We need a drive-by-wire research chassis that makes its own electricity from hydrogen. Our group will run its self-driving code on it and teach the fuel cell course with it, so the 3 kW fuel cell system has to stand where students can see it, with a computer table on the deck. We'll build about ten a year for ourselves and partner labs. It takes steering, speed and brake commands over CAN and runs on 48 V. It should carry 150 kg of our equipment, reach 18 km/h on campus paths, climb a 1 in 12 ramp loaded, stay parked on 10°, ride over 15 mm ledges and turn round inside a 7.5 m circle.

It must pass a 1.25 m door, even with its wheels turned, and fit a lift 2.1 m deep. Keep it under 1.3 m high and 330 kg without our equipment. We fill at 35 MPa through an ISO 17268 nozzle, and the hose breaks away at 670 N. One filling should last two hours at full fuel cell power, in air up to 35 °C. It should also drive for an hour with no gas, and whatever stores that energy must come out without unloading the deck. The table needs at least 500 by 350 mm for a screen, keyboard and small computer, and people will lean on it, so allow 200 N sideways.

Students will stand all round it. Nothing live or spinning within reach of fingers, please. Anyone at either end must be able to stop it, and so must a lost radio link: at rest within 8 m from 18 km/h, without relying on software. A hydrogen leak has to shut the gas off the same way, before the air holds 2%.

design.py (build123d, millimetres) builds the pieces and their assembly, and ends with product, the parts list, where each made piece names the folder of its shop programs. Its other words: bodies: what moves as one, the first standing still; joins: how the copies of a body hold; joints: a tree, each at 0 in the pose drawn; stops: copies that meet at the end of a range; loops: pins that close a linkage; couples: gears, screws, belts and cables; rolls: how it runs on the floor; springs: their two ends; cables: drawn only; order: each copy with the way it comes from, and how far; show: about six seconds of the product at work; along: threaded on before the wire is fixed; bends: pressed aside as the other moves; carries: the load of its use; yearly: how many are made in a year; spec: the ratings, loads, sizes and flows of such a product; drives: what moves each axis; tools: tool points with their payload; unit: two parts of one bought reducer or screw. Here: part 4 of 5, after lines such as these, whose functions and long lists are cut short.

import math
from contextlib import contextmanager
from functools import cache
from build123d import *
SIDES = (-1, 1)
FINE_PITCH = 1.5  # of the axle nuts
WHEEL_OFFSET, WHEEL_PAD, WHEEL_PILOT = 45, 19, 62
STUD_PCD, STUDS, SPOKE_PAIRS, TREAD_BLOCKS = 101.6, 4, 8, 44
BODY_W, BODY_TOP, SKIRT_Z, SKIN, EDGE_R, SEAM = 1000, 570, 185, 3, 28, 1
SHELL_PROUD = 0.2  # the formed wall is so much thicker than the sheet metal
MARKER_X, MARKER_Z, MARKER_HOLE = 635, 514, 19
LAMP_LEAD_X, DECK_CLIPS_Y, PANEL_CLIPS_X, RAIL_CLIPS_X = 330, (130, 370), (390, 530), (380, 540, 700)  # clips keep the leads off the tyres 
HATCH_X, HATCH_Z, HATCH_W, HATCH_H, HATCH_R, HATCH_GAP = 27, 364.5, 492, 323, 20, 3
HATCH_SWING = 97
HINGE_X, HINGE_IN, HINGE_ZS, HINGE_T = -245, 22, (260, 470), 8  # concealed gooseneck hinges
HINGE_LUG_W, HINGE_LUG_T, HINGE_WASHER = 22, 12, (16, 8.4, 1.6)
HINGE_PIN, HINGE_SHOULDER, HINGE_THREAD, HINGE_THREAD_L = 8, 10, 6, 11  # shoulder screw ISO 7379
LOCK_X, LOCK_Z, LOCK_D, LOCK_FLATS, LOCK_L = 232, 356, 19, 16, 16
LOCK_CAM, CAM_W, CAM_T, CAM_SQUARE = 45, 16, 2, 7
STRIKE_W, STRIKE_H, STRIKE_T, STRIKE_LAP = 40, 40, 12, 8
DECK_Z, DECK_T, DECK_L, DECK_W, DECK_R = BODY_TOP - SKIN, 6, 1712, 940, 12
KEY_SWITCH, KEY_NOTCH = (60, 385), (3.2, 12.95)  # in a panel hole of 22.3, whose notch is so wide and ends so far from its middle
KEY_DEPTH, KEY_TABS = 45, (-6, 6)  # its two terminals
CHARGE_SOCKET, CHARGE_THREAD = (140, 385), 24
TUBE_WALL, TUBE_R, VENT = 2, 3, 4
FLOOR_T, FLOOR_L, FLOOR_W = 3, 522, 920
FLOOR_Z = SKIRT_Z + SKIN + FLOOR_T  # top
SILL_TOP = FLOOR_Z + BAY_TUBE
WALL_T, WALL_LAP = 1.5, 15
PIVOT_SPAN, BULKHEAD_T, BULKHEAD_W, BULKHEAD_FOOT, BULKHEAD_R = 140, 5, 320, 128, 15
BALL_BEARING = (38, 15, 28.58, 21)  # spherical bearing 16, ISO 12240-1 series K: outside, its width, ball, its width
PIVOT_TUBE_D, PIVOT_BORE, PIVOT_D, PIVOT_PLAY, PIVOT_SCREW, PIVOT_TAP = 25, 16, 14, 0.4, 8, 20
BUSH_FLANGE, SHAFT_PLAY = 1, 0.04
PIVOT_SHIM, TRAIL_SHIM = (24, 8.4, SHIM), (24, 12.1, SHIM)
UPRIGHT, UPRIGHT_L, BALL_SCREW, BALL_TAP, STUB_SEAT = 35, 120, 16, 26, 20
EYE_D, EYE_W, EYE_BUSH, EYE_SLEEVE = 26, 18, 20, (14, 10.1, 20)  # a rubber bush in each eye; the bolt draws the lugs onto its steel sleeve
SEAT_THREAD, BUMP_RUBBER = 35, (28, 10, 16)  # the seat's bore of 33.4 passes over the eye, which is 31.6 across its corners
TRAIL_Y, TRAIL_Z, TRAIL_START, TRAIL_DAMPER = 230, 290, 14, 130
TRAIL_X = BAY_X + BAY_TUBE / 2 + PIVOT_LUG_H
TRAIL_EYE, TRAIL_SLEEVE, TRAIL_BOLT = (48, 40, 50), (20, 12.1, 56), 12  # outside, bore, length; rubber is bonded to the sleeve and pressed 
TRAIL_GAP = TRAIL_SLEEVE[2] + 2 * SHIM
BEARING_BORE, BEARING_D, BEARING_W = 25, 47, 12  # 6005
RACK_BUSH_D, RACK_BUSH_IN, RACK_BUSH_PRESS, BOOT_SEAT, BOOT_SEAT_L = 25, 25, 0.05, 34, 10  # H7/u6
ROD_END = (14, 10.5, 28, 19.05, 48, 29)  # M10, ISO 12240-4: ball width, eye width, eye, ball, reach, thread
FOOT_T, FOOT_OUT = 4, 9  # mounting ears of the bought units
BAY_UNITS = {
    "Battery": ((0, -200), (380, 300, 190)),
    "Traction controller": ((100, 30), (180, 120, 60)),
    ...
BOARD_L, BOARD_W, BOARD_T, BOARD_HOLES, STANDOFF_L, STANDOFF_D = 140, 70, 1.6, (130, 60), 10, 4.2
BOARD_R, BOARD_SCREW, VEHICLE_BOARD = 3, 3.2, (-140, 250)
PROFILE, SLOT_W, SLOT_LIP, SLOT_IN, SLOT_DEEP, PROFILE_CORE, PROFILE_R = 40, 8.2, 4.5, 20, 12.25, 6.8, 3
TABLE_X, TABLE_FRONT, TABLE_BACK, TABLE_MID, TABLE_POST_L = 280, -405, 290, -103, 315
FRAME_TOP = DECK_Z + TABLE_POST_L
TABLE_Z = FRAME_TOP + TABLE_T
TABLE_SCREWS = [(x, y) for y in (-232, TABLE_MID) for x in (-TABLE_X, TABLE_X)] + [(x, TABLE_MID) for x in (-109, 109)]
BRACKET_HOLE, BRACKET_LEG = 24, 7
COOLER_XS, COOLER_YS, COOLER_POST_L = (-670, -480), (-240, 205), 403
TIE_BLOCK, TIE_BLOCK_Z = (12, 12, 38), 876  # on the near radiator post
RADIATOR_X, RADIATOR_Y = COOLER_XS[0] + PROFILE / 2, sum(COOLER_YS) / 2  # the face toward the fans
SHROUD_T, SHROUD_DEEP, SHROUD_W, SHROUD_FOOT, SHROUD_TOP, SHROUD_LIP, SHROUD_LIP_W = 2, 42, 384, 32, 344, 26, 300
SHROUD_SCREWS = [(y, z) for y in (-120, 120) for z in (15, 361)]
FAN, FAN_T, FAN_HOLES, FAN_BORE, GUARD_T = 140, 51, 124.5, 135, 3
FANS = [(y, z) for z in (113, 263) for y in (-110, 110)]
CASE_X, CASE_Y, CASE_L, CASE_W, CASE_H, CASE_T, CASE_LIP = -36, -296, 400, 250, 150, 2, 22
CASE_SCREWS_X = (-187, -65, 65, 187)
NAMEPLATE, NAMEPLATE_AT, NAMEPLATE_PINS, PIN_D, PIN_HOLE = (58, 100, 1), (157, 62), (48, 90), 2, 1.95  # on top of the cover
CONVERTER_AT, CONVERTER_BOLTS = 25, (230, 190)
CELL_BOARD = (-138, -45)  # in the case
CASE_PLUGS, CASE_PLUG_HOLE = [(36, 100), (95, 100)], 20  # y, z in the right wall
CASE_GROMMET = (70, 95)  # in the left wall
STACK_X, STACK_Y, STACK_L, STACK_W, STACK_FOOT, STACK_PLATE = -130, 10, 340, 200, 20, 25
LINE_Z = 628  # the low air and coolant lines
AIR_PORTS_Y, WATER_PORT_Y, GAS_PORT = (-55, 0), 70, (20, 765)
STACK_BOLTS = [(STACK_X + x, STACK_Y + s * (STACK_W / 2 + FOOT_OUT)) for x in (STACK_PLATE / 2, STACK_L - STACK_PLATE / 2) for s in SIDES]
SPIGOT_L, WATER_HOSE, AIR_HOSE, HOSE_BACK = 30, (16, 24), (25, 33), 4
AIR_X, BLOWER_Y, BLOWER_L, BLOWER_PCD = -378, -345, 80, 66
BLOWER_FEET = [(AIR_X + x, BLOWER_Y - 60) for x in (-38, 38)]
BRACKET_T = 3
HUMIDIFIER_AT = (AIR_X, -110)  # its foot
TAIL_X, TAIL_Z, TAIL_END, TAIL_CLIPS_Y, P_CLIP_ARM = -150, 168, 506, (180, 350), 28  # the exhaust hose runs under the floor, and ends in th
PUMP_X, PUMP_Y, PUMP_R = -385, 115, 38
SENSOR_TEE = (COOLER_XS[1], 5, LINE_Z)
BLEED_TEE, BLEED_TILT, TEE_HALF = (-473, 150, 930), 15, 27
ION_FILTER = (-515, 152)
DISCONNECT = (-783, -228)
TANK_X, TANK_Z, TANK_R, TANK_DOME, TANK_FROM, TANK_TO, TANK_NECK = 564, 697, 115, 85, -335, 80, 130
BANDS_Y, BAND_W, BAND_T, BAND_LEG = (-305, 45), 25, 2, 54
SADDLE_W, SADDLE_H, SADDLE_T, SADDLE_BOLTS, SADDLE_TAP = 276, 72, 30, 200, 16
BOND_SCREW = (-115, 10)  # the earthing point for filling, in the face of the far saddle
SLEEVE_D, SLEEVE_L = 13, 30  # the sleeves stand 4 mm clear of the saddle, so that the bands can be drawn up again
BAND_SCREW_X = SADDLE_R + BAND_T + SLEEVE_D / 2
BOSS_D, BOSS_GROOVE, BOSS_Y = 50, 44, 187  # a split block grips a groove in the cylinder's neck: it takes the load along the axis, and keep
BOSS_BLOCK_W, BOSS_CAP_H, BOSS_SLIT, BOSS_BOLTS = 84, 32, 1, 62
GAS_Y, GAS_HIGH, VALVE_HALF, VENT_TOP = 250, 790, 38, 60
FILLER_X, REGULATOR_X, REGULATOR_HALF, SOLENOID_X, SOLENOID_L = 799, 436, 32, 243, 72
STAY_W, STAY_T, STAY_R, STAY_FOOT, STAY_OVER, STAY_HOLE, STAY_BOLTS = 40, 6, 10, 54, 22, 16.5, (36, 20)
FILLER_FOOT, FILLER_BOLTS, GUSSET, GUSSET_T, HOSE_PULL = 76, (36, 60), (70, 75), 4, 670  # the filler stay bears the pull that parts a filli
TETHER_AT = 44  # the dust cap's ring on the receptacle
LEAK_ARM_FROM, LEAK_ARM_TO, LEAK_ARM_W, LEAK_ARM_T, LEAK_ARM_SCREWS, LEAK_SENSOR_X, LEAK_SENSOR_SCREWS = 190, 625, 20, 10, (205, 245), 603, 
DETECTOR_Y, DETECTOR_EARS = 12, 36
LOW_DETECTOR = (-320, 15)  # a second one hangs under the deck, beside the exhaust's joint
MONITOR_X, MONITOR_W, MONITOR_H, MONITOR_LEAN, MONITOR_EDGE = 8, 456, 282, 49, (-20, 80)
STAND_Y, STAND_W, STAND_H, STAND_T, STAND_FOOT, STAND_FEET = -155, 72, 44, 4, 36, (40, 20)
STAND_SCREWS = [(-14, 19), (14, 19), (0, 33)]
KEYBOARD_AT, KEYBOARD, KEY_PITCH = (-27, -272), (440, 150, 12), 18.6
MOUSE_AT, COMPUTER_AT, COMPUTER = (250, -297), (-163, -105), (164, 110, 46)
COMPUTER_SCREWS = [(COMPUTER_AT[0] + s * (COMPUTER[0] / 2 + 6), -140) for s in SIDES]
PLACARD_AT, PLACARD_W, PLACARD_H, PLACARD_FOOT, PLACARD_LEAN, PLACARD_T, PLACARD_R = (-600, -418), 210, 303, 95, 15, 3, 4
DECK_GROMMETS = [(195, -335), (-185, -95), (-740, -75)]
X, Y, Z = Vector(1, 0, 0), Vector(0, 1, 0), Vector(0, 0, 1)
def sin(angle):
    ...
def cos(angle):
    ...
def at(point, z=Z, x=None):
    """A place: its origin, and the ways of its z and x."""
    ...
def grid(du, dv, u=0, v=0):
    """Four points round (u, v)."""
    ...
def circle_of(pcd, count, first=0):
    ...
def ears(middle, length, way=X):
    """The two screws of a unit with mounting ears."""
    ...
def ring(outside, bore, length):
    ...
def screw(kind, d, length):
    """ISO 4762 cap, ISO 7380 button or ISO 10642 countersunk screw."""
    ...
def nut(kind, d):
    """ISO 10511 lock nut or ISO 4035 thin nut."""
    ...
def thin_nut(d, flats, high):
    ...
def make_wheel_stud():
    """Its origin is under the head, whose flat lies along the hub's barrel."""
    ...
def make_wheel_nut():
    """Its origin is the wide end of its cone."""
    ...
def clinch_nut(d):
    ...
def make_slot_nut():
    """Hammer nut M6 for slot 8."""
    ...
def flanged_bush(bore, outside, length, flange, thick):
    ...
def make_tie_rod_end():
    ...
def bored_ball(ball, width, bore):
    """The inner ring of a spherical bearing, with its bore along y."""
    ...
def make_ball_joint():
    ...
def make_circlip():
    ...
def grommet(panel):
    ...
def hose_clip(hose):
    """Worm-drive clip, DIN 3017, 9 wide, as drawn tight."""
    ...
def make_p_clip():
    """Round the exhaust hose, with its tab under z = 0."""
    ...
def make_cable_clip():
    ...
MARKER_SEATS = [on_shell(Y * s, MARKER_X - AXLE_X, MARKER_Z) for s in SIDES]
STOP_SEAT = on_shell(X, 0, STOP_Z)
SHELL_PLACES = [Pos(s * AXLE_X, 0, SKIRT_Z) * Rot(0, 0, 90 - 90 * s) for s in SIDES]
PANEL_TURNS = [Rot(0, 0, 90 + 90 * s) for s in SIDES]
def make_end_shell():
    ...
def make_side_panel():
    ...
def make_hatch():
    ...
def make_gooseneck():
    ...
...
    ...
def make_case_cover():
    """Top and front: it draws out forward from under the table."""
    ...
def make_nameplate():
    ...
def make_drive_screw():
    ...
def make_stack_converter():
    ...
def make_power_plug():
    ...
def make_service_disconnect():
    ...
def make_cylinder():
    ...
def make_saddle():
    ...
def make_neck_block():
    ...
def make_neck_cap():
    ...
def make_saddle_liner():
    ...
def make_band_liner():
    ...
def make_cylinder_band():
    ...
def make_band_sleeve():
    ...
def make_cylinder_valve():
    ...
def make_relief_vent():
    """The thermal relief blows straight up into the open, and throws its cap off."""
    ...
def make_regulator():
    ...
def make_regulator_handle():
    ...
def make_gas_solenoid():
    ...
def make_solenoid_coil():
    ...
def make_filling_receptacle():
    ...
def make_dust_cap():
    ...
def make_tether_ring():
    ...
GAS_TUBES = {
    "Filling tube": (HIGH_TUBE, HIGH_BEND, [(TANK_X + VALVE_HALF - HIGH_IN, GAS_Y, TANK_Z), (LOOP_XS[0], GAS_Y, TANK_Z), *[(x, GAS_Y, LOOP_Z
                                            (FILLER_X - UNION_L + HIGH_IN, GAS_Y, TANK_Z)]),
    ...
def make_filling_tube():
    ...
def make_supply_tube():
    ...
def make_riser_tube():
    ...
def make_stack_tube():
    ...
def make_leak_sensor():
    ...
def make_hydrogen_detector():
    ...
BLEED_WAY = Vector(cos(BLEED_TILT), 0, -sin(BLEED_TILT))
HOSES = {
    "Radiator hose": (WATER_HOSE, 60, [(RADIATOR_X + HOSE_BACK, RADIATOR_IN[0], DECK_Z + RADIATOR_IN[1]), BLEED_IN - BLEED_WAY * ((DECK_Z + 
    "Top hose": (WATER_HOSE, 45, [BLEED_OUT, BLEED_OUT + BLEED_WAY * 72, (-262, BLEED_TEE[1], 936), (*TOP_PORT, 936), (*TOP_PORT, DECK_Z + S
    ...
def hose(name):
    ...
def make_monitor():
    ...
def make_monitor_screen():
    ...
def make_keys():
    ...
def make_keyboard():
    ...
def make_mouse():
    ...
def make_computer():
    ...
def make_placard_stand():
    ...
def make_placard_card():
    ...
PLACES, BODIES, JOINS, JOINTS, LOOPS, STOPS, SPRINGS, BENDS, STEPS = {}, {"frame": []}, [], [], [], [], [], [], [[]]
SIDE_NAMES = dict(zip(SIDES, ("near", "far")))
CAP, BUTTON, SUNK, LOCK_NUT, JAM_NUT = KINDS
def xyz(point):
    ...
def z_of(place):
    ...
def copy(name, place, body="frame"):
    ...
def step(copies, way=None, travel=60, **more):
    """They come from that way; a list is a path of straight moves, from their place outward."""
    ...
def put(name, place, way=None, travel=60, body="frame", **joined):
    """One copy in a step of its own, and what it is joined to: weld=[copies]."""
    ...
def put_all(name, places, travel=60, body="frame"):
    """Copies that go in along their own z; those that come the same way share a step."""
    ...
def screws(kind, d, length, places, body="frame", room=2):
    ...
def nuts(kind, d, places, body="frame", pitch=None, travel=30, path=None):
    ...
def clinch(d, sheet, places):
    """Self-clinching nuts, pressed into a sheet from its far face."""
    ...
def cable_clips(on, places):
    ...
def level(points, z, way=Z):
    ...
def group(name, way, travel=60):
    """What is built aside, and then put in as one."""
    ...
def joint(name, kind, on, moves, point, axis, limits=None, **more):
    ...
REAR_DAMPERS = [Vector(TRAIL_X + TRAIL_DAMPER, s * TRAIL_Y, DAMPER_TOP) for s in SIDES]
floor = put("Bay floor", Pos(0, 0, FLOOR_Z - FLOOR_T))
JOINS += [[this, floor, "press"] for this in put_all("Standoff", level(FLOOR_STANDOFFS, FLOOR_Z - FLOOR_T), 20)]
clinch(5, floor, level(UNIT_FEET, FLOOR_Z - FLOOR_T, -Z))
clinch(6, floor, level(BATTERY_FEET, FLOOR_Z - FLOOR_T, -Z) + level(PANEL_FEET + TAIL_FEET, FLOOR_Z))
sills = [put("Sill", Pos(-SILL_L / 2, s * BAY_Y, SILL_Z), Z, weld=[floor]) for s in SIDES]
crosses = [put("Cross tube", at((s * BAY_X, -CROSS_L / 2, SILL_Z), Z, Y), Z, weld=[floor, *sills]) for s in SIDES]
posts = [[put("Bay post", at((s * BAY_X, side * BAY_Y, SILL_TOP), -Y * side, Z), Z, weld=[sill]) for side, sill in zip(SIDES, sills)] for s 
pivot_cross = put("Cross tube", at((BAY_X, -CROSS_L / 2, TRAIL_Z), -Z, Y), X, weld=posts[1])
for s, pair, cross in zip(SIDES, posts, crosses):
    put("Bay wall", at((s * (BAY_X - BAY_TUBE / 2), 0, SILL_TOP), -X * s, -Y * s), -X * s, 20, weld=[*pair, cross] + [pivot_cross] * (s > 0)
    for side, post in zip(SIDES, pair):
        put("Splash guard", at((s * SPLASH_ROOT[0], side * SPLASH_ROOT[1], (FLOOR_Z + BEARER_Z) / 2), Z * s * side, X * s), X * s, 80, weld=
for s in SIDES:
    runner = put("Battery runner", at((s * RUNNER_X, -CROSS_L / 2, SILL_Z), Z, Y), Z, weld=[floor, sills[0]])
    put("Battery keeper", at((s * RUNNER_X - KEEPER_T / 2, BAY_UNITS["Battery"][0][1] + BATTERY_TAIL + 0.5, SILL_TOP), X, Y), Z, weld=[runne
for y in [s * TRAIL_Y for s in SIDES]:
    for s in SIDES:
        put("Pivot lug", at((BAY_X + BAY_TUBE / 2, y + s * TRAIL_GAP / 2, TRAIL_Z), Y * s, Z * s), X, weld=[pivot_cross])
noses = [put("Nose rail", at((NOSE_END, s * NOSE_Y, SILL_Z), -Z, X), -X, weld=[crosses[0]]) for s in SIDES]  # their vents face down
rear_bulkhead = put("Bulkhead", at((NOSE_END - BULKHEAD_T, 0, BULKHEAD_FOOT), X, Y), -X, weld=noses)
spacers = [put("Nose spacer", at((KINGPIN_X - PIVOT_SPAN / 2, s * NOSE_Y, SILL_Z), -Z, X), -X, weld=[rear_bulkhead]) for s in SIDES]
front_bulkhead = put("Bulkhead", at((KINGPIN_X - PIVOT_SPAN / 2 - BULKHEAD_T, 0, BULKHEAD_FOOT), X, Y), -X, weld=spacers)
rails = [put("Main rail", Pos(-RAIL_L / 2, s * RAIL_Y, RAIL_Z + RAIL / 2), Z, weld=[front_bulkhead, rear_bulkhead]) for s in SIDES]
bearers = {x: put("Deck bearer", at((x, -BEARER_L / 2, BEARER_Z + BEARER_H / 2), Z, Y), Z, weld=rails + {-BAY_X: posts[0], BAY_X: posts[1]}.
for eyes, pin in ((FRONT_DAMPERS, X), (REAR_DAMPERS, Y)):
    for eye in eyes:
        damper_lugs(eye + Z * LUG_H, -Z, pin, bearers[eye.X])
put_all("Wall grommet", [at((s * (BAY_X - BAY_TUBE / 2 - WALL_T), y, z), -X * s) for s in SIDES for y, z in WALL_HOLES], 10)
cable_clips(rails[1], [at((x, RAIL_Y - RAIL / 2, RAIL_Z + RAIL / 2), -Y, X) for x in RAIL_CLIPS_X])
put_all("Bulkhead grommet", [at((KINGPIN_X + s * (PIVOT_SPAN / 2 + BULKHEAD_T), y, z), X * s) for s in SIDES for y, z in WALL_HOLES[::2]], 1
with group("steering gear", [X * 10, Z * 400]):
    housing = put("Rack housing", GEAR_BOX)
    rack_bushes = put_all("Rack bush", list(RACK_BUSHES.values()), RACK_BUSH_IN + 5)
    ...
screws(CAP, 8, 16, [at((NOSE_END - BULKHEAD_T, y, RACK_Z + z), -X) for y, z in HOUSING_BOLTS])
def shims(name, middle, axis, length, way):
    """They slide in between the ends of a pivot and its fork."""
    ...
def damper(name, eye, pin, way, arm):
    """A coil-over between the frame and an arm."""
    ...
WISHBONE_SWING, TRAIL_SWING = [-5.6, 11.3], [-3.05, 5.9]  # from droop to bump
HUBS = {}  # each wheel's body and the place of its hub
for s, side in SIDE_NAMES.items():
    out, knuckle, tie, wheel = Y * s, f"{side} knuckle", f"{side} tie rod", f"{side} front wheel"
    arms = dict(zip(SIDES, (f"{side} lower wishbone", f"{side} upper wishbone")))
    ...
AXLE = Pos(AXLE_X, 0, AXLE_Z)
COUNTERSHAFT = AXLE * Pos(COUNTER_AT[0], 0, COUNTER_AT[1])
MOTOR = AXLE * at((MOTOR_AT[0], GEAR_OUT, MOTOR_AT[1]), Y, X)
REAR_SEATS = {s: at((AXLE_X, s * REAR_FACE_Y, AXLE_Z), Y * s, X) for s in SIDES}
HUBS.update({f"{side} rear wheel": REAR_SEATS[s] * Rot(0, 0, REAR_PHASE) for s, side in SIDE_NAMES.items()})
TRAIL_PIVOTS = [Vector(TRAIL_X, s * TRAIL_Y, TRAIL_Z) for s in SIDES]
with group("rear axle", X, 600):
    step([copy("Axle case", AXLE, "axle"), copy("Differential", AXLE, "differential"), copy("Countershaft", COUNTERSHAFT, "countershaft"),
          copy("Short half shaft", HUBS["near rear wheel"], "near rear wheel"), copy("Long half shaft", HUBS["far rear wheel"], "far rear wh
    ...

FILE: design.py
joint("rear swing", "hinge", "frame", "axle", (TRAIL_X, 0, TRAIL_Z), -Y, TRAIL_SWING)  # the rubber bushes also let the axle roll a little
for (s, side), pivot, eye in zip(SIDE_NAMES.items(), TRAIL_PIVOTS, REAR_DAMPERS):
    shims("Trailing shim", pivot, Y, TRAIL_SLEEVE[2], -Z)
    screws(CAP, TRAIL_BOLT, 90, [at(pivot + Y * s * (TRAIL_GAP / 2 + BULKHEAD_T), Y * s)])
    nuts(LOCK_NUT, TRAIL_BOLT, [at(pivot - Y * s * (TRAIL_GAP / 2 + BULKHEAD_T), -Y * s)])
    damper(f"{side} rear damper", eye, -Y * s, X, "axle")
    joint(f"{side} rear wheel", "hinge", "axle", f"{side} rear wheel", REAR_SEATS[s], -Y)
joint("traction", "hinge", "axle", "differential", AXLE, -Y)
for name, place in (("countershaft", COUNTERSHAFT), ("rotor", MOTOR)):
    joint(name, "hinge", "axle", name, place, -Y)

# ---- The bay's electrics go in from above, and the battery from the near side
for name, (middle, size) in BAY_UNITS.items():
    if name != "Battery":
        put(name, Pos(*middle, FLOOR_Z), Z, 100)
        screws(CAP, 5, 10, level(ears(middle, size[0]), FLOOR_Z + FOOT_T), room=100)
put("Battery", Pos(*BAY_UNITS["Battery"][0], SILL_TOP), -Y, 450)
screws(CAP, 6, 45, level(BATTERY_FEET, SILL_TOP + FOOT_T))


def board(place, standoffs):
    put("Controller board", place, Z, 40)
    screws(CAP, 3, 6, level(standoffs, place.position.Z + BOARD_T))


BAY_BOARD = Pos(*VEHICLE_BOARD, FLOOR_Z - FLOOR_T + STANDOFF_L)
board(BAY_BOARD, FLOOR_STANDOFFS)

# ---- Deck and hydrogen
with group("deck", Z):
    deck = put("Deck", Pos(0, 0, DECK_Z - DECK_T))
    put_all("Deck grommet", level(DECK_GROMMETS, DECK_Z), 12)
    cable_clips(deck, [at((*p, DECK_Z - DECK_T), -Z, Y) for y in DECK_CLIPS_Y for p in grid(2 * LAMP_LEAD_X, 2 * y)])
    step([copy(name, Pos(*KEY_SWITCH, DECK_Z)) for name in ("Key switch", "Key")], Z, KEY_DEPTH + 5)
    put("Key switch nut", at((*KEY_SWITCH, DECK_Z - DECK_T), -Z), -Z, KEY_DEPTH)
    put("Charge socket", Pos(*CHARGE_SOCKET, DECK_Z), Z, 35)
    put("Charge nut", at((*CHARGE_SOCKET, DECK_Z - DECK_T), -Z), -Z, 30)
    put("Hydrogen detector", at((*LOW_DETECTOR, DECK_Z - DECK_T), -Z), -Z)
    screws(CAP, 6, 10, level(LOW_DETECTOR_FEET, DECK_Z - DECK_T - FOOT_T, -Z))
    for s, y in zip(SIDES, BANDS_Y):
        saddle = put("Saddle", at((TANK_X, y, DECK_Z), Z, X * s), Z)
        put("Saddle liner", at((TANK_X, y, TANK_Z), Y, -Z), Z, glue=[saddle])
    screws(BUTTON, 6, 12, [at((TANK_X + BOND_SCREW[0], BANDS_Y[1] - SADDLE_T / 2, DECK_Z + BOND_SCREW[1]), -Y)])
    put("Neck block", Pos(TANK_X, BOSS_Y, DECK_Z), Z)
    screws(CAP, 8, 20, level(SADDLE_FEET, DECK_Z - DECK_T, -Z))
screws(SUNK, 6, 16, level(DECK_BOLTS, DECK_Z))
for s in SIDES:  # the nuts go into the bearers' open ends
    nuts(LOCK_NUT, 6, level([p for p in DECK_BOLTS if p[1] * s > 0], DECK_Z - DECK_T - TUBE_WALL, -Z), path=[-Z * 9, Y * s * 30])

STACK = Pos(STACK_X, STACK_Y, DECK_Z)
step([*[copy(name, STACK) for name in ("Stack frame", "Stack cells", "Stack cover")], *[copy("Stack collector", STACK * Pos(x, 0)) for x in (STACK_PLATE, STACK_L - STACK_PLATE - COLLECTOR_T)]], Z)
screws(CAP, 6, 10, level(STACK_BOLTS, DECK_Z + FOOT_T))

with group("cylinder", Z, 150):
    cylinder = put("Cylinder", at((TANK_X, TANK_FROM, TANK_Z), Y))
    valve = copy("Cylinder valve", Pos(TANK_X, GAS_Y, TANK_Z))
    step([valve, copy("Relief vent", Pos(TANK_X, GAS_Y, TANK_Z))], Y, 30)
NECK_TOP = TANK_Z + BOSS_SLIT / 2 + BOSS_CAP_H
put("Neck cap", at((TANK_X, BOSS_Y, NECK_TOP), -Z), Z, clamp=[cylinder])
screws(CAP, 8, 45, level(SADDLE_FEET[-2:], NECK_TOP))
for y in BANDS_Y:
    with group(f"band at {y}", Z, 200):
        band = put("Cylinder band", Pos(TANK_X, y, TANK_Z))
        for s in SIDES:
            put("Band sleeve", Pos(TANK_X + s * BAND_SCREW_X, y, TANK_Z - BAND_LEG), X * s, 10, weld=[band])
        band_liner = put("Band liner", at((TANK_X, y, TANK_Z), Y, Z), -Z, 170, glue=[band])
    JOINS.append([band_liner, cylinder, "clamp"])  # the band's two screws squeeze the rubber
screws(CAP, 6, 45, level([(TANK_X + s * BAND_SCREW_X, y) for y in BANDS_Y for s in SIDES], TANK_Z - BAND_LEG + SLEEVE_L))


def gas_line(name, way, *into):
    return put(name, Pos(GAS_TUBES[name][2][0]), way, 20, crimp=into)


filling_tube = gas_line("Filling tube", X, valve)
with group("receptacle", X, 20):
    filler_stay = put("Filler stay", Pos(FILLER_X, GAS_Y, DECK_Z))
    put("Filler gusset", at((FILLER_X, GAS_Y + STAY_W / 2 + GUSSET_T, DECK_Z), -Y, X), Y, 10, weld=[filler_stay])
    receptacle = put("Filling receptacle", Pos(FILLER_X, GAS_Y, TANK_Z), X, 40, crimp=[filling_tube])
    nuts(JAM_NUT, 16, [at((FILLER_X - STAY_T, GAS_Y, TANK_Z), -X)], pitch=FINE_PITCH)
    put("Tether ring", at((FILLER_X + TETHER_AT, GAS_Y, TANK_Z), X), X, 30, press=[receptacle])
    put("Dust cap", Pos(FILLER_X, GAS_Y, TANK_Z), X, 10, press=[receptacle])
screws(CAP, 8, 25, level(FILLER_FEET, DECK_Z - DECK_T, -Z))
nuts(LOCK_NUT, 8, level(FILLER_FEET, DECK_Z + STAY_T), path=[Z * 15, -Y * 40])
supply_tube = gas_line("Supply tube", -X, valve)
regulator = copy("Regulator", Pos(REGULATOR_X, GAS_Y, TANK_Z))
step([regulator, copy("Regulator handle", Pos(REGULATOR_X, GAS_Y, TANK_Z))], -X, 20)
JOINS.append([regulator, supply_tube, "crimp"])
riser = gas_line("Riser tube", -X, regulator)
with group("solenoid", -X, 20):
    put("Solenoid stay", Pos(SOLENOID_X + STAY_T, GAS_Y, DECK_Z))
    solenoid = copy("Gas solenoid", Pos(SOLENOID_X, GAS_Y, GAS_HIGH))
    step([solenoid, copy("Solenoid coil", Pos(SOLENOID_X, GAS_Y, GAS_HIGH))], -X, 40)
    JOINS.append([solenoid, riser, "crimp"])
    nuts(JAM_NUT, 16, [at((SOLENOID_X + STAY_T, GAS_Y, GAS_HIGH), X)], pitch=FINE_PITCH)
screws(BUTTON, 6, 12, level(STAY_FEET, DECK_Z + STAY_T))
gas_line("Stack tube", -X, solenoid, "Stack frame-1")

# ---- Converter case
CASE = Pos(CASE_X, CASE_Y, DECK_Z)
CASE_BOARD = CASE * Pos(*CELL_BOARD, STANDOFF_L) * Rot(0, 0, 90)
PLUGS = [CASE * at((CASE_L / 2, *p), X) for p in CASE_PLUGS]
with group("converter tray", Z):
    tray = put("Case tray", CASE)
    JOINS += [[this, tray, "press"] for this in put_all("Standoff", [CASE * Pos(*p) for p in CASE_STANDOFFS], 20)]
    clinch(4, tray, [CASE * at((x, 0, CASE_H - 2 * CASE_T), -Z) for x in CASE_SCREWS_X[::3]])
    put_all("Case grommet", [CASE * at((-CASE_L / 2, *CASE_GROMMET), -X)], 10)
    put_all("Power plug", PLUGS, 20)
    put_all("Plug nut", [place * at((0, 0, -CASE_T), -Z) for place in PLUGS], 15)
    board(CASE_BOARD, [(CASE_X + x, CASE_Y + y) for x, y in CASE_STANDOFFS])
put("Stack converter", CASE * Pos(CONVERTER_AT, 0, CASE_T), Z, CASE_H)
screws(CAP, 5, 12, level(CONVERTER_FEET, DECK_Z + CASE_T + FOOT_T))
with group("converter cover", [Z * 2, -Y * CASE_W]):
    cover = put("Case cover", CASE)
    put("Nameplate", CASE * Pos(*NAMEPLATE_AT, CASE_H), Z, 10)
    JOINS += [[this, cover, "press"] for this in put_all("Drive screw", [CASE * Pos(*p, CASE_H + NAMEPLATE[2]) for p in grid(*NAMEPLATE_PINS, *NAMEPLATE_AT)], 5)]
screws(BUTTON, 4, 10, [CASE * Pos(x, 0, CASE_H) for x in CASE_SCREWS_X])


# ---- Air and coolant units
def hose_on(name, ends, shift=Vector(), way=None):
    """A hose pushed over its tails. A clip waits on each tail; a free end takes its clip afterwards."""
    (_, outside), _, points = HOSES[name]
    points = [Vector(p) + shift for p in points]

    def clip(end, inward, comes):
        along = (inward - end).normalized()
        return put("Water clip" if outside == WATER_HOSE[1] else "Air clip", at(end + along * 11, along, along.cross(Z) if abs(along.Z) < 0.9 else X), along * comes, SPIGOT_L)

    tips = [(points[0], points[1]), (points[-1], points[-2])]
    clips = [clip(*tip, 1) for tip, tail in zip(tips, ends) if tail]
    this = put(name, Pos(points[0]), points[1] - points[0] if way is None else way, SPIGOT_L, press=[tail for tail in ends if tail])
    clips += [clip(*tip, -1) for tip, tail in zip(tips, ends) if not tail]
    JOINS.extend([clip, this, "clamp"] for clip in clips)
    return this


put("Service disconnect", Pos(*DISCONNECT, DECK_Z), Z)
put("Ion filter", Pos(*ION_FILTER, DECK_Z), Z)
put("Coolant pump", Pos(PUMP_X + 55, PUMP_Y, DECK_Z), Z)
put("Humidifier", Pos(*HUMIDIFIER_AT, DECK_Z), Z)
screws(CAP, 5, 10, level(DISCONNECT_FEET + ION_FEET + PUMP_FEET + HUMIDIFIER_FEET, DECK_Z + FOOT_T))
exhaust = hose_on("Exhaust hose", ["Humidifier-1"], way=-Z)
for y in TAIL_CLIPS_Y:
    put("P-clip", Pos(TAIL_X, y, FLOOR_Z - FLOOR_T), Y, TAIL_END - y + 10, clamp=[exhaust])
screws(CAP, 6, 10, level(TAIL_FEET, FLOOR_Z - FLOOR_T - 2, -Z))
blower_hose = hose_on("Blower hose", [None, "Humidifier-1"], way=-Y)
with group("blower", -Y, 40):
    put("Blower bracket", at((AIR_X, BLOWER_Y, DECK_Z), Z, Y))
    blower = put("Blower", at((AIR_X, BLOWER_Y, LINE_Z), Y, X), Y, 40, press=[blower_hose])
    screws(BUTTON, 5, 10, [at((AIR_X + u, BLOWER_Y - BRACKET_T, LINE_Z + v), -Y) for u, v in BLOWER_BOLTS])
    put("Air filter", at((AIR_X, BLOWER_Y - 8, LINE_Z), -Y), -Y, 30, press=[blower])
screws(BUTTON, 5, 10, level(BLOWER_FEET, DECK_Z + BRACKET_T))


# ---- Profile frames
def frame_screws(name, place):
    """A screw in each sunk hole of a profile."""
    screws(CAP, 8, 45, [place * at(Z * z + way * HEAD_SEAT, way) for z, way in PROFILES[name][2]])


def slot_nuts(faces):
    """Hammer nuts under places on a profile's face whose x runs along the slot. Each drops in and turns a quarter."""
    for face in faces:
        place = face * Pos(0, 0, -SLOT_LIP)
        step([copy("Slot nut", place)], z_of(face), 12, turn={"at": xyz(place), "axis": xyz(z_of(face)), "angle": 90})


def corner_bracket(place, on_deck=False):
    faces = [place * Pos(BRACKET_HOLE, 0), place * at((0, 0, BRACKET_HOLE), X, Z)]
    slot_nuts(faces[on_deck:])
    put("Corner bracket", place, (z_of(faces[0]) + z_of(faces[1])).normalized(), 20)
    screws(CAP, 6, 16, [face * Pos(0, 0, BRACKET_LEG) for face in faces], room=30)


RAILS_Z = FRAME_TOP - PROFILE / 2
RADIATOR = Pos(RADIATOR_X, RADIATOR_Y, DECK_Z)
with group("radiator frame", Z):
    put("Radiator", RADIATOR)
    with group("shroud", X):
        clinch(4, put("Fan shroud", RADIATOR), [RADIATOR * at((SHROUD_DEEP - SHROUD_T, *p), -X) for p in FAN_BOLTS])
    screws(BUTTON, 5, 10, [RADIATOR * at((SHROUD_T, *p), X) for p in SHROUD_SCREWS])
    for k, p in enumerate(FANS, 1):
        fan = RADIATOR * at((SHROUD_DEEP, *p), X)
        step([copy("Fan frame", fan), copy("Fan rotor", fan, f"fan {k}")], X, 20)
        put("Fan guard", fan * Pos(0, 0, FAN_T), X, 10)
        joint(f"fan {k}", "hinge", "frame", f"fan {k}", fan, X)
    screws(CAP, 4, 60, [RADIATOR * at((SHROUD_DEEP + FAN_T + GUARD_T, *p), X) for p in FAN_BOLTS])
    for s, y, name in zip(SIDES, COOLER_YS, ("Near radiator post", "Far radiator post")):
        post, fan_post = at((COOLER_XS[0], y, DECK_Z), Z, -X), Pos(COOLER_XS[1], y, DECK_Z)
        put(name, post, Y * s)
        put("Radiator rail", at((RADIATOR_X, y, DECK_Z + COOLER_POST_L - PROFILE / 2), X), Z)
        frame_screws(name, post)
        put("Fan post", fan_post, X)
        frame_screws("Fan post", fan_post)
put("Tie block", at((COOLER_XS[0] - PROFILE / 2, COOLER_YS[0], TIE_BLOCK_Z), -X, Z), -X, 10, snap=["Near radiator post-1"])
for place in COOLER_BRACKETS:
    corner_bracket(place, on_deck=True)

for s in SIDES:
    base = at((s * TABLE_X, TABLE_FRONT + PROFILE / 2, DECK_Z + PROFILE / 2), Y, Z)
    put("Base rail", base, Z, 100)
    frame_screws("Base rail", base)
nuts(LOCK_NUT, 8, level(BASE_FEET, DECK_Z - DECK_T, -Z), travel=13)
for y in AIR_PORTS_Y:
    hose_on("Cathode hose", ["Humidifier-1", "Stack frame-1"], Y * (y - AIR_PORTS_Y[0]))
with group("table frame", Z, 330):
    put("Middle rail", at((PROFILE / 2 - TABLE_X, TABLE_MID, RAILS_Z), X))
    TABLE_POSTS = [at((s * TABLE_X, y, DECK_Z), Z, way) for s in SIDES for y, way in ((TABLE_FRONT, -Y), (TABLE_BACK, Y))]
    for s in SIDES:
        top = at((s * TABLE_X, TABLE_FRONT + PROFILE / 2, RAILS_Z), Y, X * s)
        put("Top rail", top, X * s)
        frame_screws("Top rail", top)
    for place in TABLE_POSTS:
        put("Table post", place, place.x_axis.direction)
        screws(CAP, 8, 45, [place * at((HEAD_SEAT, 0, TABLE_POST_L - PROFILE / 2), X)])
    for y in (TABLE_FRONT, TABLE_BACK):
        put("Cross rail", at((PROFILE / 2 - TABLE_X, y, RAILS_Z), X), Z)
        for s in SIDES:
            corner_bracket(at((s * (TABLE_X - PROFILE / 2), y, FRAME_TOP - PROFILE), -Z, -X * s))
screws(CAP, 8, 45, [place * at((HEAD_SEAT, 0, PROFILE / 2), X) for place in TABLE_POSTS])


# ---- Hoses
first = hose_on("Radiator hose", ["Radiator-1", None])
tee = put("Hose tee", at(BLEED_TEE, BLEED_WAY.cross(Y), BLEED_WAY), BLEED_WAY, SPIGOT_L, press=[first])
hose_on("Top hose", [tee, "Stack frame-1"])
first = hose_on("Bottom hose", ["Radiator-1", None])
tee = put("Hose tee", at(SENSOR_TEE, Z, Y), Y, SPIGOT_L, press=[first])
hose_on("Pump elbow", [tee, "Coolant pump-1"])
hose_on("Pump hose", ["Coolant pump-1", "Stack frame-1"])

# ---- Body
for (s, side), turn in zip(SIDE_NAMES.items(), PANEL_TURNS):
    out, hatch_body, lock_body, inside = Y * s, f"{side} hatch", f"{side} lock", SKIN - BODY_W / 2
    hinges, lock = [turn * Pos(HINGE_X, HINGE_IN - BODY_W / 2, z) for z in HINGE_ZS], turn * at((LOCK_X, -BODY_W / 2, LOCK_Z), -Y, X)
    with group(f"{side} side", out, 100):
        panel = put("Side panel", turn * Pos(0, -BODY_W / 2, SKIRT_Z))
        for z in HINGE_ZS:
            put("Hinge lug", turn * Pos(HINGE_X, inside, z - HINGE_LUG_T), -out, 30, weld=[panel])
        strike = put("Strike", turn * Pos(HATCH_X + HATCH_W / 2 - STRIKE_LAP, inside, LOCK_Z), -out, 30, weld=[panel])
        cable_clips(panel, [turn * at((end * x, inside, MARKER_Z), Y, X) for x in PANEL_CLIPS_X for end in SIDES])
        put_all("Hinge washer", hinges, 5)
        with group(hatch_body, [out * 4, -X * s * 42, out * 90]):
            hatch = put("Hatch", turn * at((HATCH_X, inside, HATCH_Z), -Y, X), body=hatch_body)
            for place in hinges:
                put("Gooseneck", place * Pos(0, 0, HINGE_WASHER[2]), -out, 30, hatch_body, weld=[hatch])
        put_all("Hinge screw", hinges, HINGE_SHOULDER + HINGE_THREAD_L + 2)
        step([copy("Lock barrel", lock, hatch_body), copy("Lock plug", lock, lock_body)], out, 30)
        put_all("Lock ring", [lock * at((0, 0, -SKIN), -Z)], 20, hatch_body)
        put("Lock cam", lock * Pos(0, 0, CAM_AT - CAM_T), -out, 10, lock_body)
        screws(BUTTON, 5, 6, [lock * at((0, 0, CAM_AT - CAM_T), -Z)], lock_body)
    joint(hatch_body, "hinge", "frame", hatch_body, hinges[0], -Z, [0, HATCH_SWING], after={lock_body: 90})
    joint(lock_body, "hinge", hatch_body, lock_body, lock, out, [0, 90])
    STOPS += [{"joint": hatch_body, "at": 0, "between": [hatch, strike]}, {"joint": hatch_body, "at": HATCH_SWING, "between": [hatch, panel]}]
screws(BUTTON, 6, 12, level(PANEL_FEET, SKIRT_Z, -Z))
for s, place in zip(SIDES, SHELL_PLACES):
    with group("front shell" if s < 0 else "rear shell", X * s, 350):
        put("End shell", place)
        for seat in [place * marker for marker in MARKER_SEATS]:
            step([copy("Marker body", seat), copy("Marker lens", seat)], z_of(seat), 30)
            put_all("Marker nut", [seat * at((0, 0, -SKIN - SHELL_PROUD), -Z)], 25)
        seat = place * STOP_SEAT
        step([copy("Stop body", seat), copy("Stop head", seat)], z_of(seat), 55)
        put_all("Stop nut", [seat * at((0, 0, -SKIN - SHELL_PROUD), -Z)], 50)
put_all("Rim screw", [at(p, Z) for p in RIM_SCREWS], 12)
for wheel, place in HUBS.items():
    middle = place * Pos(0, 0, -WHEEL_OFFSET)
    step([copy(name, middle, wheel) for name in ("Wheel", "Tyre", "Hub cap")], z_of(place), 250)
    put_all("Wheel nut", [place * Pos(*p, WHEEL_PAD) for p in circle_of(STUD_PCD, STUDS)], 50, wheel)

# ---- Table, sensors and computer
LEAK_SCREWS, DETECTOR_SCREWS = [(x, TABLE_BACK) for x in LEAK_ARM_SCREWS], ears((-TABLE_X, DETECTOR_Y), 2 * (DETECTOR_EARS - FOOT_OUT), Y)
slot_nuts([at((x, y, FRAME_TOP), Z, Y if abs(x) == TABLE_X else X) for x, y in TABLE_SCREWS + LEAK_SCREWS + DETECTOR_SCREWS])
table = put("Table top", Pos(0, TABLE_MIDDLE, FRAME_TOP), Z)
with group("sensor arm", Z):
    put("Sensor arm", Pos(LEAK_ARM_FROM, TABLE_BACK, FRAME_TOP))
    put("Leak sensor", Pos(LEAK_SENSOR_X, TABLE_BACK, FRAME_TOP), -Z, 10)
    screws(BUTTON, 3, 16, [Pos(LEAK_SENSOR_X + x, TABLE_BACK, FRAME_TOP + LEAK_ARM_T) for x in LEAK_SENSOR_SCREWS])
screws(CAP, 6, 20, level(LEAK_SCREWS, FRAME_TOP + LEAK_ARM_T))
put("Hydrogen detector", Pos(-TABLE_X, DETECTOR_Y, FRAME_TOP), Z)
screws(CAP, 6, 12, level(TABLE_SCREWS + DETECTOR_SCREWS, TABLE_Z))
put("Computer", Pos(*COMPUTER_AT, TABLE_Z), Z)
screws(BUTTON, 4, 6, level(COMPUTER_SCREWS, TABLE_Z + 2))
put("Monitor bracket", at((MONITOR_X, STAND_Y - STAND_T, TABLE_Z), Z, -Y), Z)
screws(BUTTON, 5, 16, level(STAND_FEET_AT, TABLE_Z + STAND_T))
nuts(LOCK_NUT, 5, level(STAND_FEET_AT, FRAME_TOP, -Z), path=[-Z * 60, -Y * 380])
MONITOR = Pos(MONITOR_X, STAND_Y, TABLE_Z)
step([copy("Monitor", MONITOR), copy("Monitor screen", MONITOR)], Z)
screws(BUTTON, 5, 12, [MONITOR * at((x, -STAND_T, z), -Y) for x, z in STAND_SCREWS])

# ---- What lies loose on the table and the deck, and is taken off before a drive
keyboard = copy("Keyboard", Pos(*KEYBOARD_AT, TABLE_Z))
step([keyboard, copy("Keys", Pos(*KEYBOARD_AT, TABLE_Z))], -Y, 250)
JOINS.append([keyboard, table, "rests"])
put("Mouse", Pos(*MOUSE_AT, TABLE_Z), Z, rests=[table])
stand = put("Placard stand", Pos(*PLACARD_AT, DECK_Z), Z, rests=[deck])
LEAN = Vector(0, sin(PLACARD_LEAN), cos(PLACARD_LEAN))
put("Placard card", at(Vector(*PLACARD_AT, DECK_Z) + LEAN * PLACARD_H, X.cross(LEAN), X), X.cross(LEAN), 10, glue=[stand])

if __name__ == "__main__":
    assembly = Compound(children=[
        *[place * make_bay_floor() for place in PLACES["Bay floor"]],  # Bay floor
        *[place * ring(STANDOFF_D, 3, STANDOFF_L) for place in PLACES["Standoff"]],  # Standoff
        *[place * clinch_nut(5) for place in PLACES["Clinch nut M5"]],  # Clinch nut M5
        *[place * clinch_nut(6) for place in PLACES["Clinch nut M6"]],  # Clinch nut M6
        *[place * make_sill() for place in PLACES["Sill"]],  # Sill
        *[place * make_cross_tube() for place in PLACES["Cross tube"]],  # Cross tube
        *[place * make_battery_runner() for place in PLACES["Battery runner"]],  # Battery runner
        *[place * make_battery_keeper() for place in PLACES["Battery keeper"]],  # Battery keeper
        *[place * make_bay_post() for place in PLACES["Bay post"]],  # Bay post
        *[place * make_bay_wall() for place in PLACES["Bay wall"]],  # Bay wall
        *[place * make_splash_guard() for place in PLACES["Splash guard"]],  # Splash guard
        *[place * make_pivot_lug() for place in PLACES["Pivot lug"]],  # Pivot lug
        *[place * make_nose_rail() for place in PLACES["Nose rail"]],  # Nose rail
        *[place * make_bulkhead() for place in PLACES["Bulkhead"]],  # Bulkhead
        *[place * make_nose_spacer() for place in PLACES["Nose spacer"]],  # Nose spacer
        *[place * make_main_rail() for place in PLACES["Main rail"]],  # Main rail
        *[place * make_deck_bearer() for place in PLACES["Deck bearer"]],  # Deck bearer
        *[place * make_damper_lug() for place in PLACES["Damper lug"]],  # Damper lug
        *[place * grommet(WALL_T) for place in PLACES["Wall grommet"]],  # Wall grommet
        *[place * make_cable_clip() for place in PLACES["Cable clip"]],  # Cable clip
        *[place * grommet(BULKHEAD_T) for place in PLACES["Bulkhead grommet"]],  # Bulkhead grommet
        *[place * make_rack_housing() for place in PLACES["Rack housing"]],  # Rack housing
        *[place * make_rack_bush() for place in PLACES["Rack bush"]],  # Rack bush
        *[place * make_rack() for place in PLACES["Rack"]],  # Rack
        *[place * make_axial_joint() for place in PLACES["Axial joint"]],  # Axial joint
        *[place * make_axial_joint_stud() for place in PLACES["Axial joint stud"]],  # Axial joint stud
        *[place * make_rack_boot() for place in PLACES["Rack boot"]],  # Rack boot
        *[place * hose_clip(BOOT_SEAT + 2 * BOOT_WALL) for place in PLACES["Boot clip"]],  # Boot clip
        *[place * make_servo_case() for place in PLACES["Servo case"]],  # Servo case
        *[place * make_servo_shaft() for place in PLACES["Servo shaft"]],  # Servo shaft
        *[place * make_pinion() for place in PLACES["Pinion"]],  # Pinion
        *[place * make_magnet_plug() for place in PLACES["Magnet plug"]],  # Magnet plug
        *[place * make_angle_sensor() for place in PLACES["Angle sensor"]],  # Angle sensor
        *[place * make_wishbone_plate() for place in PLACES["Wishbone plate"]],  # Wishbone plate
        *[place * make_ball_cup() for place in PLACES["Ball cup"]],  # Ball cup
        *[place * make_pivot_tube() for place in PLACES["Pivot tube"]],  # Pivot tube
        *[place * flanged_bush(PIVOT_D, PIVOT_BORE, 12, 22, BUSH_FLANGE) for place in PLACES["Pivot bush"]],  # Pivot bush
        *[place * make_pivot_shaft() for place in PLACES["Pivot shaft"]],  # Pivot shaft
        *[place * ring(*PIVOT_SHIM) for place in PLACES["Pivot shim"]],  # Pivot shim
        *[place * make_ball_joint() for place in PLACES["Ball joint"]],  # Ball joint
        *[place * bored_ball(*BALL_BEARING[2:], BALL_SCREW) for place in PLACES["Ball joint ball"]],  # Ball joint ball
        *[place * make_circlip() for place in PLACES["Circlip"]],  # Circlip
        *[place * make_damper_body() for place in PLACES["Damper body"]],  # Damper body
        *[place * make_damper_rod() for place in PLACES["Damper rod"]],  # Damper rod
        *[place * ring(*BUMP_RUBBER) for place in PLACES["Bump rubber"]],  # Bump rubber
        *[place * ring(EYE_BUSH, EYE_SLEEVE[0], EYE_W) for place in PLACES["Eye bush"]],  # Eye bush
        *[place * ring(*EYE_SLEEVE) for place in PLACES["Eye sleeve"]],  # Eye sleeve
        *[place * make_spring() for place in PLACES["Spring"]],  # Spring
        *[place * make_spring_seat() for place in PLACES["Spring seat"]],  # Spring seat
        *[place * make_upright() for place in PLACES["Upright"]],  # Upright
        *[place * make_steering_arm() for place in PLACES["Steering arm"]],  # Steering arm
        *[place * make_caliper_bracket() for place in PLACES["Caliper bracket"]],  # Caliper bracket
        *[place * make_stub_axle() for place in PLACES["Stub axle"]],  # Stub axle
        *[place * make_ball_spacer() for place in PLACES["Ball spacer"]],  # Ball spacer
        *[place * make_tie_spacer() for place in PLACES["Tie spacer"]],  # Tie spacer
        *[place * make_tie_rod() for place in PLACES["Tie rod"]],  # Tie rod
        *[place * make_tie_rod_end() for place in PLACES["Tie rod end"]],  # Tie rod end
        *[place * bored_ball(ROD_END[3], ROD_END[0], 10) for place in PLACES["Tie rod end ball"]],  # Tie rod end ball
        *[place * make_front_hub() for place in PLACES["Front hub"]],  # Front hub
        *[place * ring(32, BEARING_BORE, BEARING_W) for place in PLACES["Bearing inner ring"]],  # Bearing inner ring
        *[place * ring(BEARING_D, 32, BEARING_W) for place in PLACES["Bearing outer ring"]],  # Bearing outer ring
        *[place * make_bearing_spacer() for place in PLACES["Bearing spacer"]],  # Bearing spacer
        *[place * make_wheel_stud() for place in PLACES["Wheel stud"]],  # Wheel stud
        *[place * make_brake_disc() for place in PLACES["Brake disc"]],  # Brake disc
        *[place * make_caliper() for place in PLACES["Caliper"]],  # Caliper
        *[place * make_axle_case() for place in PLACES["Axle case"]],  # Axle case
        *[place * make_differential() for place in PLACES["Differential"]],  # Differential
        *[place * make_countershaft() for place in PLACES["Countershaft"]],  # Countershaft
        *[place * make_short_half_shaft() for place in PLACES["Short half shaft"]],  # Short half shaft
        *[place * make_long_half_shaft() for place in PLACES["Long half shaft"]],  # Long half shaft

        *[place * ring(*AXLE_BEARINGS["Axle bearing"][0]) for place in PLACES["Axle bearing"]],  # Axle bearing
        *[place * ring(*AXLE_BEARINGS["Differential bearing"][0]) for place in PLACES["Differential bearing"]],  # Differential bearing
        *[place * ring(*AXLE_BEARINGS["Gear bearing"][0]) for place in PLACES["Gear bearing"]],  # Gear bearing
        *[place * make_motor_housing() for place in PLACES["Motor housing"]],  # Motor housing
        *[place * make_motor_stator() for place in PLACES["Motor stator"]],  # Motor stator
        *[place * make_motor_rotor() for place in PLACES["Motor rotor"]],  # Motor rotor
        *[place * make_parking_brake() for place in PLACES["Parking brake"]],  # Parking brake
        *[place * make_motor_encoder() for place in PLACES["Motor encoder"]],  # Motor encoder
        *[place * make_axle_pad() for place in PLACES["Axle pad"]],  # Axle pad
        *[place * make_trailing_arm() for place in PLACES["Trailing arm"]],  # Trailing arm
        *[place * make_trailing_eye() for place in PLACES["Trailing eye"]],  # Trailing eye
        *[place * ring(TRAIL_EYE[1], TRAIL_SLEEVE[0], TRAIL_EYE[2]) for place in PLACES["Trailing bush"]],  # Trailing bush
        *[place * ring(*TRAIL_SLEEVE) for place in PLACES["Trailing sleeve"]],  # Trailing sleeve
        *[place * ring(*TRAIL_SHIM) for place in PLACES["Trailing shim"]],  # Trailing shim
        *[place * make_rear_hub() for place in PLACES["Rear hub"]],  # Rear hub
        *[place * finned_unit("Traction controller") for place in PLACES["Traction controller"]],  # Traction controller
        *[place * finned_unit("Steering drive") for place in PLACES["Steering drive"]],  # Steering drive
        *[place * finned_unit("Auxiliary converter") for place in PLACES["Auxiliary converter"]],  # Auxiliary converter
        *[place * fuse_holder("Main fuse") for place in PLACES["Main fuse"]],  # Main fuse
        *[place * fuse_holder("Converter fuse") for place in PLACES["Converter fuse"]],  # Converter fuse
        *[place * make_branch_fuses() for place in PLACES["Branch fuses"]],  # Branch fuses
        *[place * make_contactor() for place in PLACES["Contactor"]],  # Contactor
        *[place * make_brake_actuator() for place in PLACES["Brake actuator"]],  # Brake actuator
        *[place * make_radio_receiver() for place in PLACES["Radio receiver"]],  # Radio receiver
        *[place * make_battery() for place in PLACES["Battery"]],  # Battery
        *[place * make_controller_board() for place in PLACES["Controller board"]],  # Controller board
        *[place * make_deck() for place in PLACES["Deck"]],  # Deck
        *[place * grommet(DECK_T) for place in PLACES["Deck grommet"]],  # Deck grommet
        *[place * make_key_switch() for place in PLACES["Key switch"]],  # Key switch
        *[place * make_key() for place in PLACES["Key"]],  # Key
        *[place * thin_nut(22, 27, 5) for place in PLACES["Key switch nut"]],  # Key switch nut
        *[place * make_charge_socket() for place in PLACES["Charge socket"]],  # Charge socket
        *[place * thin_nut(CHARGE_THREAD, 30, 5) for place in PLACES["Charge nut"]],  # Charge nut
        *[place * make_saddle() for place in PLACES["Saddle"]],  # Saddle
        *[place * make_saddle_liner() for place in PLACES["Saddle liner"]],  # Saddle liner
        *[place * make_neck_block() for place in PLACES["Neck block"]],  # Neck block
        *[place * make_neck_cap() for place in PLACES["Neck cap"]],  # Neck cap
        *[place * make_stack_frame() for place in PLACES["Stack frame"]],  # Stack frame
        *[place * make_stack_cells() for place in PLACES["Stack cells"]],  # Stack cells
        *[place * make_stack_cover() for place in PLACES["Stack cover"]],  # Stack cover
        *[place * make_stack_collector() for place in PLACES["Stack collector"]],  # Stack collector
        *[place * make_cylinder() for place in PLACES["Cylinder"]],  # Cylinder
        *[place * make_cylinder_valve() for place in PLACES["Cylinder valve"]],  # Cylinder valve
        *[place * make_relief_vent() for place in PLACES["Relief vent"]],  # Relief vent
        *[place * make_cylinder_band() for place in PLACES["Cylinder band"]],  # Cylinder band
        *[place * make_band_sleeve() for place in PLACES["Band sleeve"]],  # Band sleeve
        *[place * make_band_liner() for place in PLACES["Band liner"]],  # Band liner
        *[place * make_filling_tube() for place in PLACES["Filling tube"]],  # Filling tube
        *[place * make_filler_stay() for place in PLACES["Filler stay"]],  # Filler stay
        *[place * make_filler_gusset() for place in PLACES["Filler gusset"]],  # Filler gusset
        *[place * make_filling_receptacle() for place in PLACES["Filling receptacle"]],  # Filling receptacle
        *[place * make_dust_cap() for place in PLACES["Dust cap"]],  # Dust cap
        *[place * make_tether_ring() for place in PLACES["Tether ring"]],  # Tether ring
        *[place * make_supply_tube() for place in PLACES["Supply tube"]],  # Supply tube
        *[place * make_regulator() for place in PLACES["Regulator"]],  # Regulator
        *[place * make_regulator_handle() for place in PLACES["Regulator handle"]],  # Regulator handle
        *[place * make_riser_tube() for place in PLACES["Riser tube"]],  # Riser tube
        *[place * make_solenoid_stay() for place in PLACES["Solenoid stay"]],  # Solenoid stay
        *[place * make_gas_solenoid() for place in PLACES["Gas solenoid"]],  # Gas solenoid
        *[place * make_solenoid_coil() for place in PLACES["Solenoid coil"]],  # Solenoid coil
        *[place * make_stack_tube() for place in PLACES["Stack tube"]],  # Stack tube
        *[place * make_case_tray() for place in PLACES["Case tray"]],  # Case tray
        *[place * clinch_nut(4) for place in PLACES["Clinch nut M4"]],  # Clinch nut M4
        *[place * grommet(CASE_T) for place in PLACES["Case grommet"]],  # Case grommet
        *[place * make_power_plug() for place in PLACES["Power plug"]],  # Power plug
        *[place * thin_nut(20, 24, 5) for place in PLACES["Plug nut"]],  # Plug nut
        *[place * make_stack_converter() for place in PLACES["Stack converter"]],  # Stack converter
        *[place * make_case_cover() for place in PLACES["Case cover"]],  # Case cover
        *[place * make_nameplate() for place in PLACES["Nameplate"]],  # Nameplate
        *[place * make_drive_screw() for place in PLACES["Drive screw"]],  # Drive screw
        *[place * make_service_disconnect() for place in PLACES["Service disconnect"]],  # Service disconnect
        *[place * make_ion_filter() for place in PLACES["Ion filter"]],  # Ion filter
        *[place * make_coolant_pump() for place in PLACES["Coolant pump"]],  # Coolant pump
        *[place * make_humidifier() for place in PLACES["Humidifier"]],  # Humidifier
        *[place * hose_clip(AIR_HOSE[1]) for place in PLACES["Air clip"]],  # Air clip
        *[place * hose("Blower hose") for place in PLACES["Blower hose"]],  # Blower hose
        *[place * hose("Exhaust hose") for place in PLACES["Exhaust hose"]],  # Exhaust hose
        *[place * make_p_clip() for place in PLACES["P-clip"]],  # P-clip
        *[place * make_blower_bracket() for place in PLACES["Blower bracket"]],  # Blower bracket
        *[place * make_blower() for place in PLACES["Blower"]],  # Blower
        *[place * make_air_filter() for place in PLACES["Air filter"]],  # Air filter
        *[place * make_radiator() for place in PLACES["Radiator"]],  # Radiator
        *[place * make_fan_shroud() for place in PLACES["Fan shroud"]],  # Fan shroud
        *[place * make_fan_frame() for place in PLACES["Fan frame"]],  # Fan frame
        *[place * make_fan_rotor() for place in PLACES["Fan rotor"]],  # Fan rotor
        *[place * make_fan_guard() for place in PLACES["Fan guard"]],  # Fan guard
        *[place * make_near_radiator_post() for place in PLACES["Near radiator post"]],  # Near radiator post
        *[place * make_radiator_rail() for place in PLACES["Radiator rail"]],  # Radiator rail
        *[place * make_fan_post() for place in PLACES["Fan post"]],  # Fan post
        *[place * make_far_radiator_post() for place in PLACES["Far radiator post"]],  # Far radiator post
        *[place * make_tie_block() for place in PLACES["Tie block"]],  # Tie block
        *[place * make_slot_nut() for place in PLACES["Slot nut"]],  # Slot nut
        *[place * make_corner_bracket() for place in PLACES["Corner bracket"]],  # Corner bracket
        *[place * make_base_rail() for place in PLACES["Base rail"]],  # Base rail
        *[place * hose("Cathode hose") for place in PLACES["Cathode hose"]],  # Cathode hose
        *[place * make_middle_rail() for place in PLACES["Middle rail"]],  # Middle rail
        *[place * make_top_rail() for place in PLACES["Top rail"]],  # Top rail
        *[place * make_table_post() for place in PLACES["Table post"]],  # Table post
        *[place * make_cross_rail() for place in PLACES["Cross rail"]],  # Cross rail
        *[place * hose_clip(WATER_HOSE[1]) for place in PLACES["Water clip"]],  # Water clip
        *[place * hose("Radiator hose") for place in PLACES["Radiator hose"]],  # Radiator hose
        *[place * make_hose_tee() for place in PLACES["Hose tee"]],  # Hose tee
        *[place * hose("Top hose") for place in PLACES["Top hose"]],  # Top hose
        *[place * hose("Bottom hose") for place in PLACES["Bottom hose"]],  # Bottom hose
        *[place * hose("Pump elbow") for place in PLACES["Pump elbow"]],  # Pump elbow
        *[place * hose("Pump hose") for place in PLACES["Pump hose"]],  # Pump hose
        *[place * make_side_panel() for place in PLACES["Side panel"]],  # Side panel
        *[place * make_hinge_lug() for place in PLACES["Hinge lug"]],  # Hinge lug
        *[place * make_strike() for place in PLACES["Strike"]],  # Strike
        *[place * ring(*HINGE_WASHER) for place in PLACES["Hinge washer"]],  # Hinge washer
        *[place * make_hatch() for place in PLACES["Hatch"]],  # Hatch
        *[place * make_gooseneck() for place in PLACES["Gooseneck"]],  # Gooseneck
        *[place * make_hinge_screw() for place in PLACES["Hinge screw"]],  # Hinge screw
        *[place * make_lock_barrel() for place in PLACES["Lock barrel"]],  # Lock barrel
        *[place * make_lock_plug() for place in PLACES["Lock plug"]],  # Lock plug
        *[place * thin_nut(LOCK_D, 22, 3) for place in PLACES["Lock ring"]],  # Lock ring
        *[place * make_lock_cam() for place in PLACES["Lock cam"]],  # Lock cam
        *[place * make_end_shell() for place in PLACES["End shell"]],  # End shell
        *[place * make_marker_body() for place in PLACES["Marker body"]],  # Marker body
        *[place * make_marker_lens() for place in PLACES["Marker lens"]],  # Marker lens
        *[place * thin_nut(18, 22, 4) for place in PLACES["Marker nut"]],  # Marker nut
        *[place * make_stop_body() for place in PLACES["Stop body"]],  # Stop body
        *[place * make_stop_head() for place in PLACES["Stop head"]],  # Stop head
        *[place * thin_nut(22, 27, 5) for place in PLACES["Stop nut"]],  # Stop nut
        *[place * make_rim_screw() for place in PLACES["Rim screw"]],  # Rim screw
        *[place * make_wheel() for place in PLACES["Wheel"]],  # Wheel
        *[place * make_tyre() for place in PLACES["Tyre"]],  # Tyre
        *[place * make_hub_cap() for place in PLACES["Hub cap"]],  # Hub cap
        *[place * make_wheel_nut() for place in PLACES["Wheel nut"]],  # Wheel nut
        *[place * make_table_top() for place in PLACES["Table top"]],  # Table top
        *[place * make_sensor_arm() for place in PLACES["Sensor arm"]],  # Sensor arm
        *[place * make_leak_sensor() for place in PLACES["Leak sensor"]],  # Leak sensor
        *[place * make_hydrogen_detector() for place in PLACES["Hydrogen detector"]],  # Hydrogen detector
        *[place * make_computer() for place in PLACES["Computer"]],  # Computer
        *[place * make_monitor_bracket() for place in PLACES["Monitor bracket"]],  # Monitor bracket
        *[place * make_monitor() for place in PLACES["Monitor"]],  # Monitor
        *[place * make_monitor_screen() for place in PLACES["Monitor screen"]],  # Monitor screen
        *[place * make_keyboard() for place in PLACES["Keyboard"]],  # Keyboard
        *[place * make_keys() for place in PLACES["Keys"]],  # Keys
        *[place * make_mouse() for place in PLACES["Mouse"]],  # Mouse
        *[place * make_placard_stand() for place in PLACES["Placard stand"]],  # Placard stand
        *[place * make_placard_card() for place in PLACES["Placard card"]],  # Placard card
        *[place * screw("ISO7380", 3, 16) for place in PLACES["Button screw M3x16"]],  # Button screw M3x16
        *[place * screw("ISO7380", 4, 6) for place in PLACES["Button screw M4x6"]],  # Button screw M4x6
        *[place * screw("ISO7380", 4, 10) for place in PLACES["Button screw M4x10"]],  # Button screw M4x10
        *[place * screw("ISO7380", 5, 6) for place in PLACES["Button screw M5x6"]],  # Button screw M5x6
        *[place * screw("ISO7380", 5, 10) for place in PLACES["Button screw M5x10"]],  # Button screw M5x10
        *[place * screw("ISO7380", 5, 12) for place in PLACES["Button screw M5x12"]],  # Button screw M5x12
        *[place * screw("ISO7380", 5, 16) for place in PLACES["Button screw M5x16"]],  # Button screw M5x16
        *[place * screw("ISO7380", 6, 12) for place in PLACES["Button screw M6x12"]],  # Button screw M6x12
        *[place * screw("ISO7380", 8, 16) for place in PLACES["Button screw M8x16"]],  # Button screw M8x16
        *[place * screw("ISO4762", 3, 6) for place in PLACES["Cap screw M3x6"]],  # Cap screw M3x6
        *[place * screw("ISO4762", 4, 60) for place in PLACES["Cap screw M4x60"]],  # Cap screw M4x60
        *[place * screw("ISO4762", 5, 10) for place in PLACES["Cap screw M5x10"]],  # Cap screw M5x10
        *[place * screw("ISO4762", 5, 12) for place in PLACES["Cap screw M5x12"]],  # Cap screw M5x12
        *[place * screw("ISO4762", 5, 16) for place in PLACES["Cap screw M5x16"]],  # Cap screw M5x16
        *[place * screw("ISO4762", 6, 10) for place in PLACES["Cap screw M6x10"]],  # Cap screw M6x10
        *[place * screw("ISO4762", 6, 12) for place in PLACES["Cap screw M6x12"]],  # Cap screw M6x12
        *[place * screw("ISO4762", 6, 16) for place in PLACES["Cap screw M6x16"]],  # Cap screw M6x16
        *[place * screw("ISO4762", 6, 20) for place in PLACES["Cap screw M6x20"]],  # Cap screw M6x20
        *[place * screw("ISO4762", 6, 45) for place in PLACES["Cap screw M6x45"]],  # Cap screw M6x45
        *[place * screw("ISO4762", 8, 16) for place in PLACES["Cap screw M8x16"]],  # Cap screw M8x16
        *[place * screw("ISO4762", 8, 20) for place in PLACES["Cap screw M8x20"]],  # Cap screw M8x20
        *[place * screw("ISO4762", 8, 25) for place in PLACES["Cap screw M8x25"]],  # Cap screw M8x25
        *[place * screw("ISO4762", 8, 45) for place in PLACES["Cap screw M8x45"]],  # Cap screw M8x45
        *[place * screw("ISO4762", 10, 20) for place in PLACES["Cap screw M10x20"]],  # Cap screw M10x20
        *[place * screw("ISO4762", 10, 45) for place in PLACES["Cap screw M10x45"]],  # Cap screw M10x45
        *[place * screw("ISO4762", 12, 90) for place in PLACES["Cap screw M12x90"]],  # Cap screw M12x90
        *[place * screw("ISO4762", 16, 50) for place in PLACES["Cap screw M16x50"]],  # Cap screw M16x50
        *[place * screw("ISO10642", 6, 16) for place in PLACES["Countersunk screw M6x16"]],  # Countersunk screw M6x16
        *[place * nut("ISO10511", 5) for place in PLACES["Lock nut M5"]],  # Lock nut M5
        *[place * nut("ISO10511", 6) for place in PLACES["Lock nut M6"]],  # Lock nut M6
        *[place * nut("ISO10511", 8) for place in PLACES["Lock nut M8"]],  # Lock nut M8
        *[place * nut("ISO10511", 10) for place in PLACES["Lock nut M10"]],  # Lock nut M10
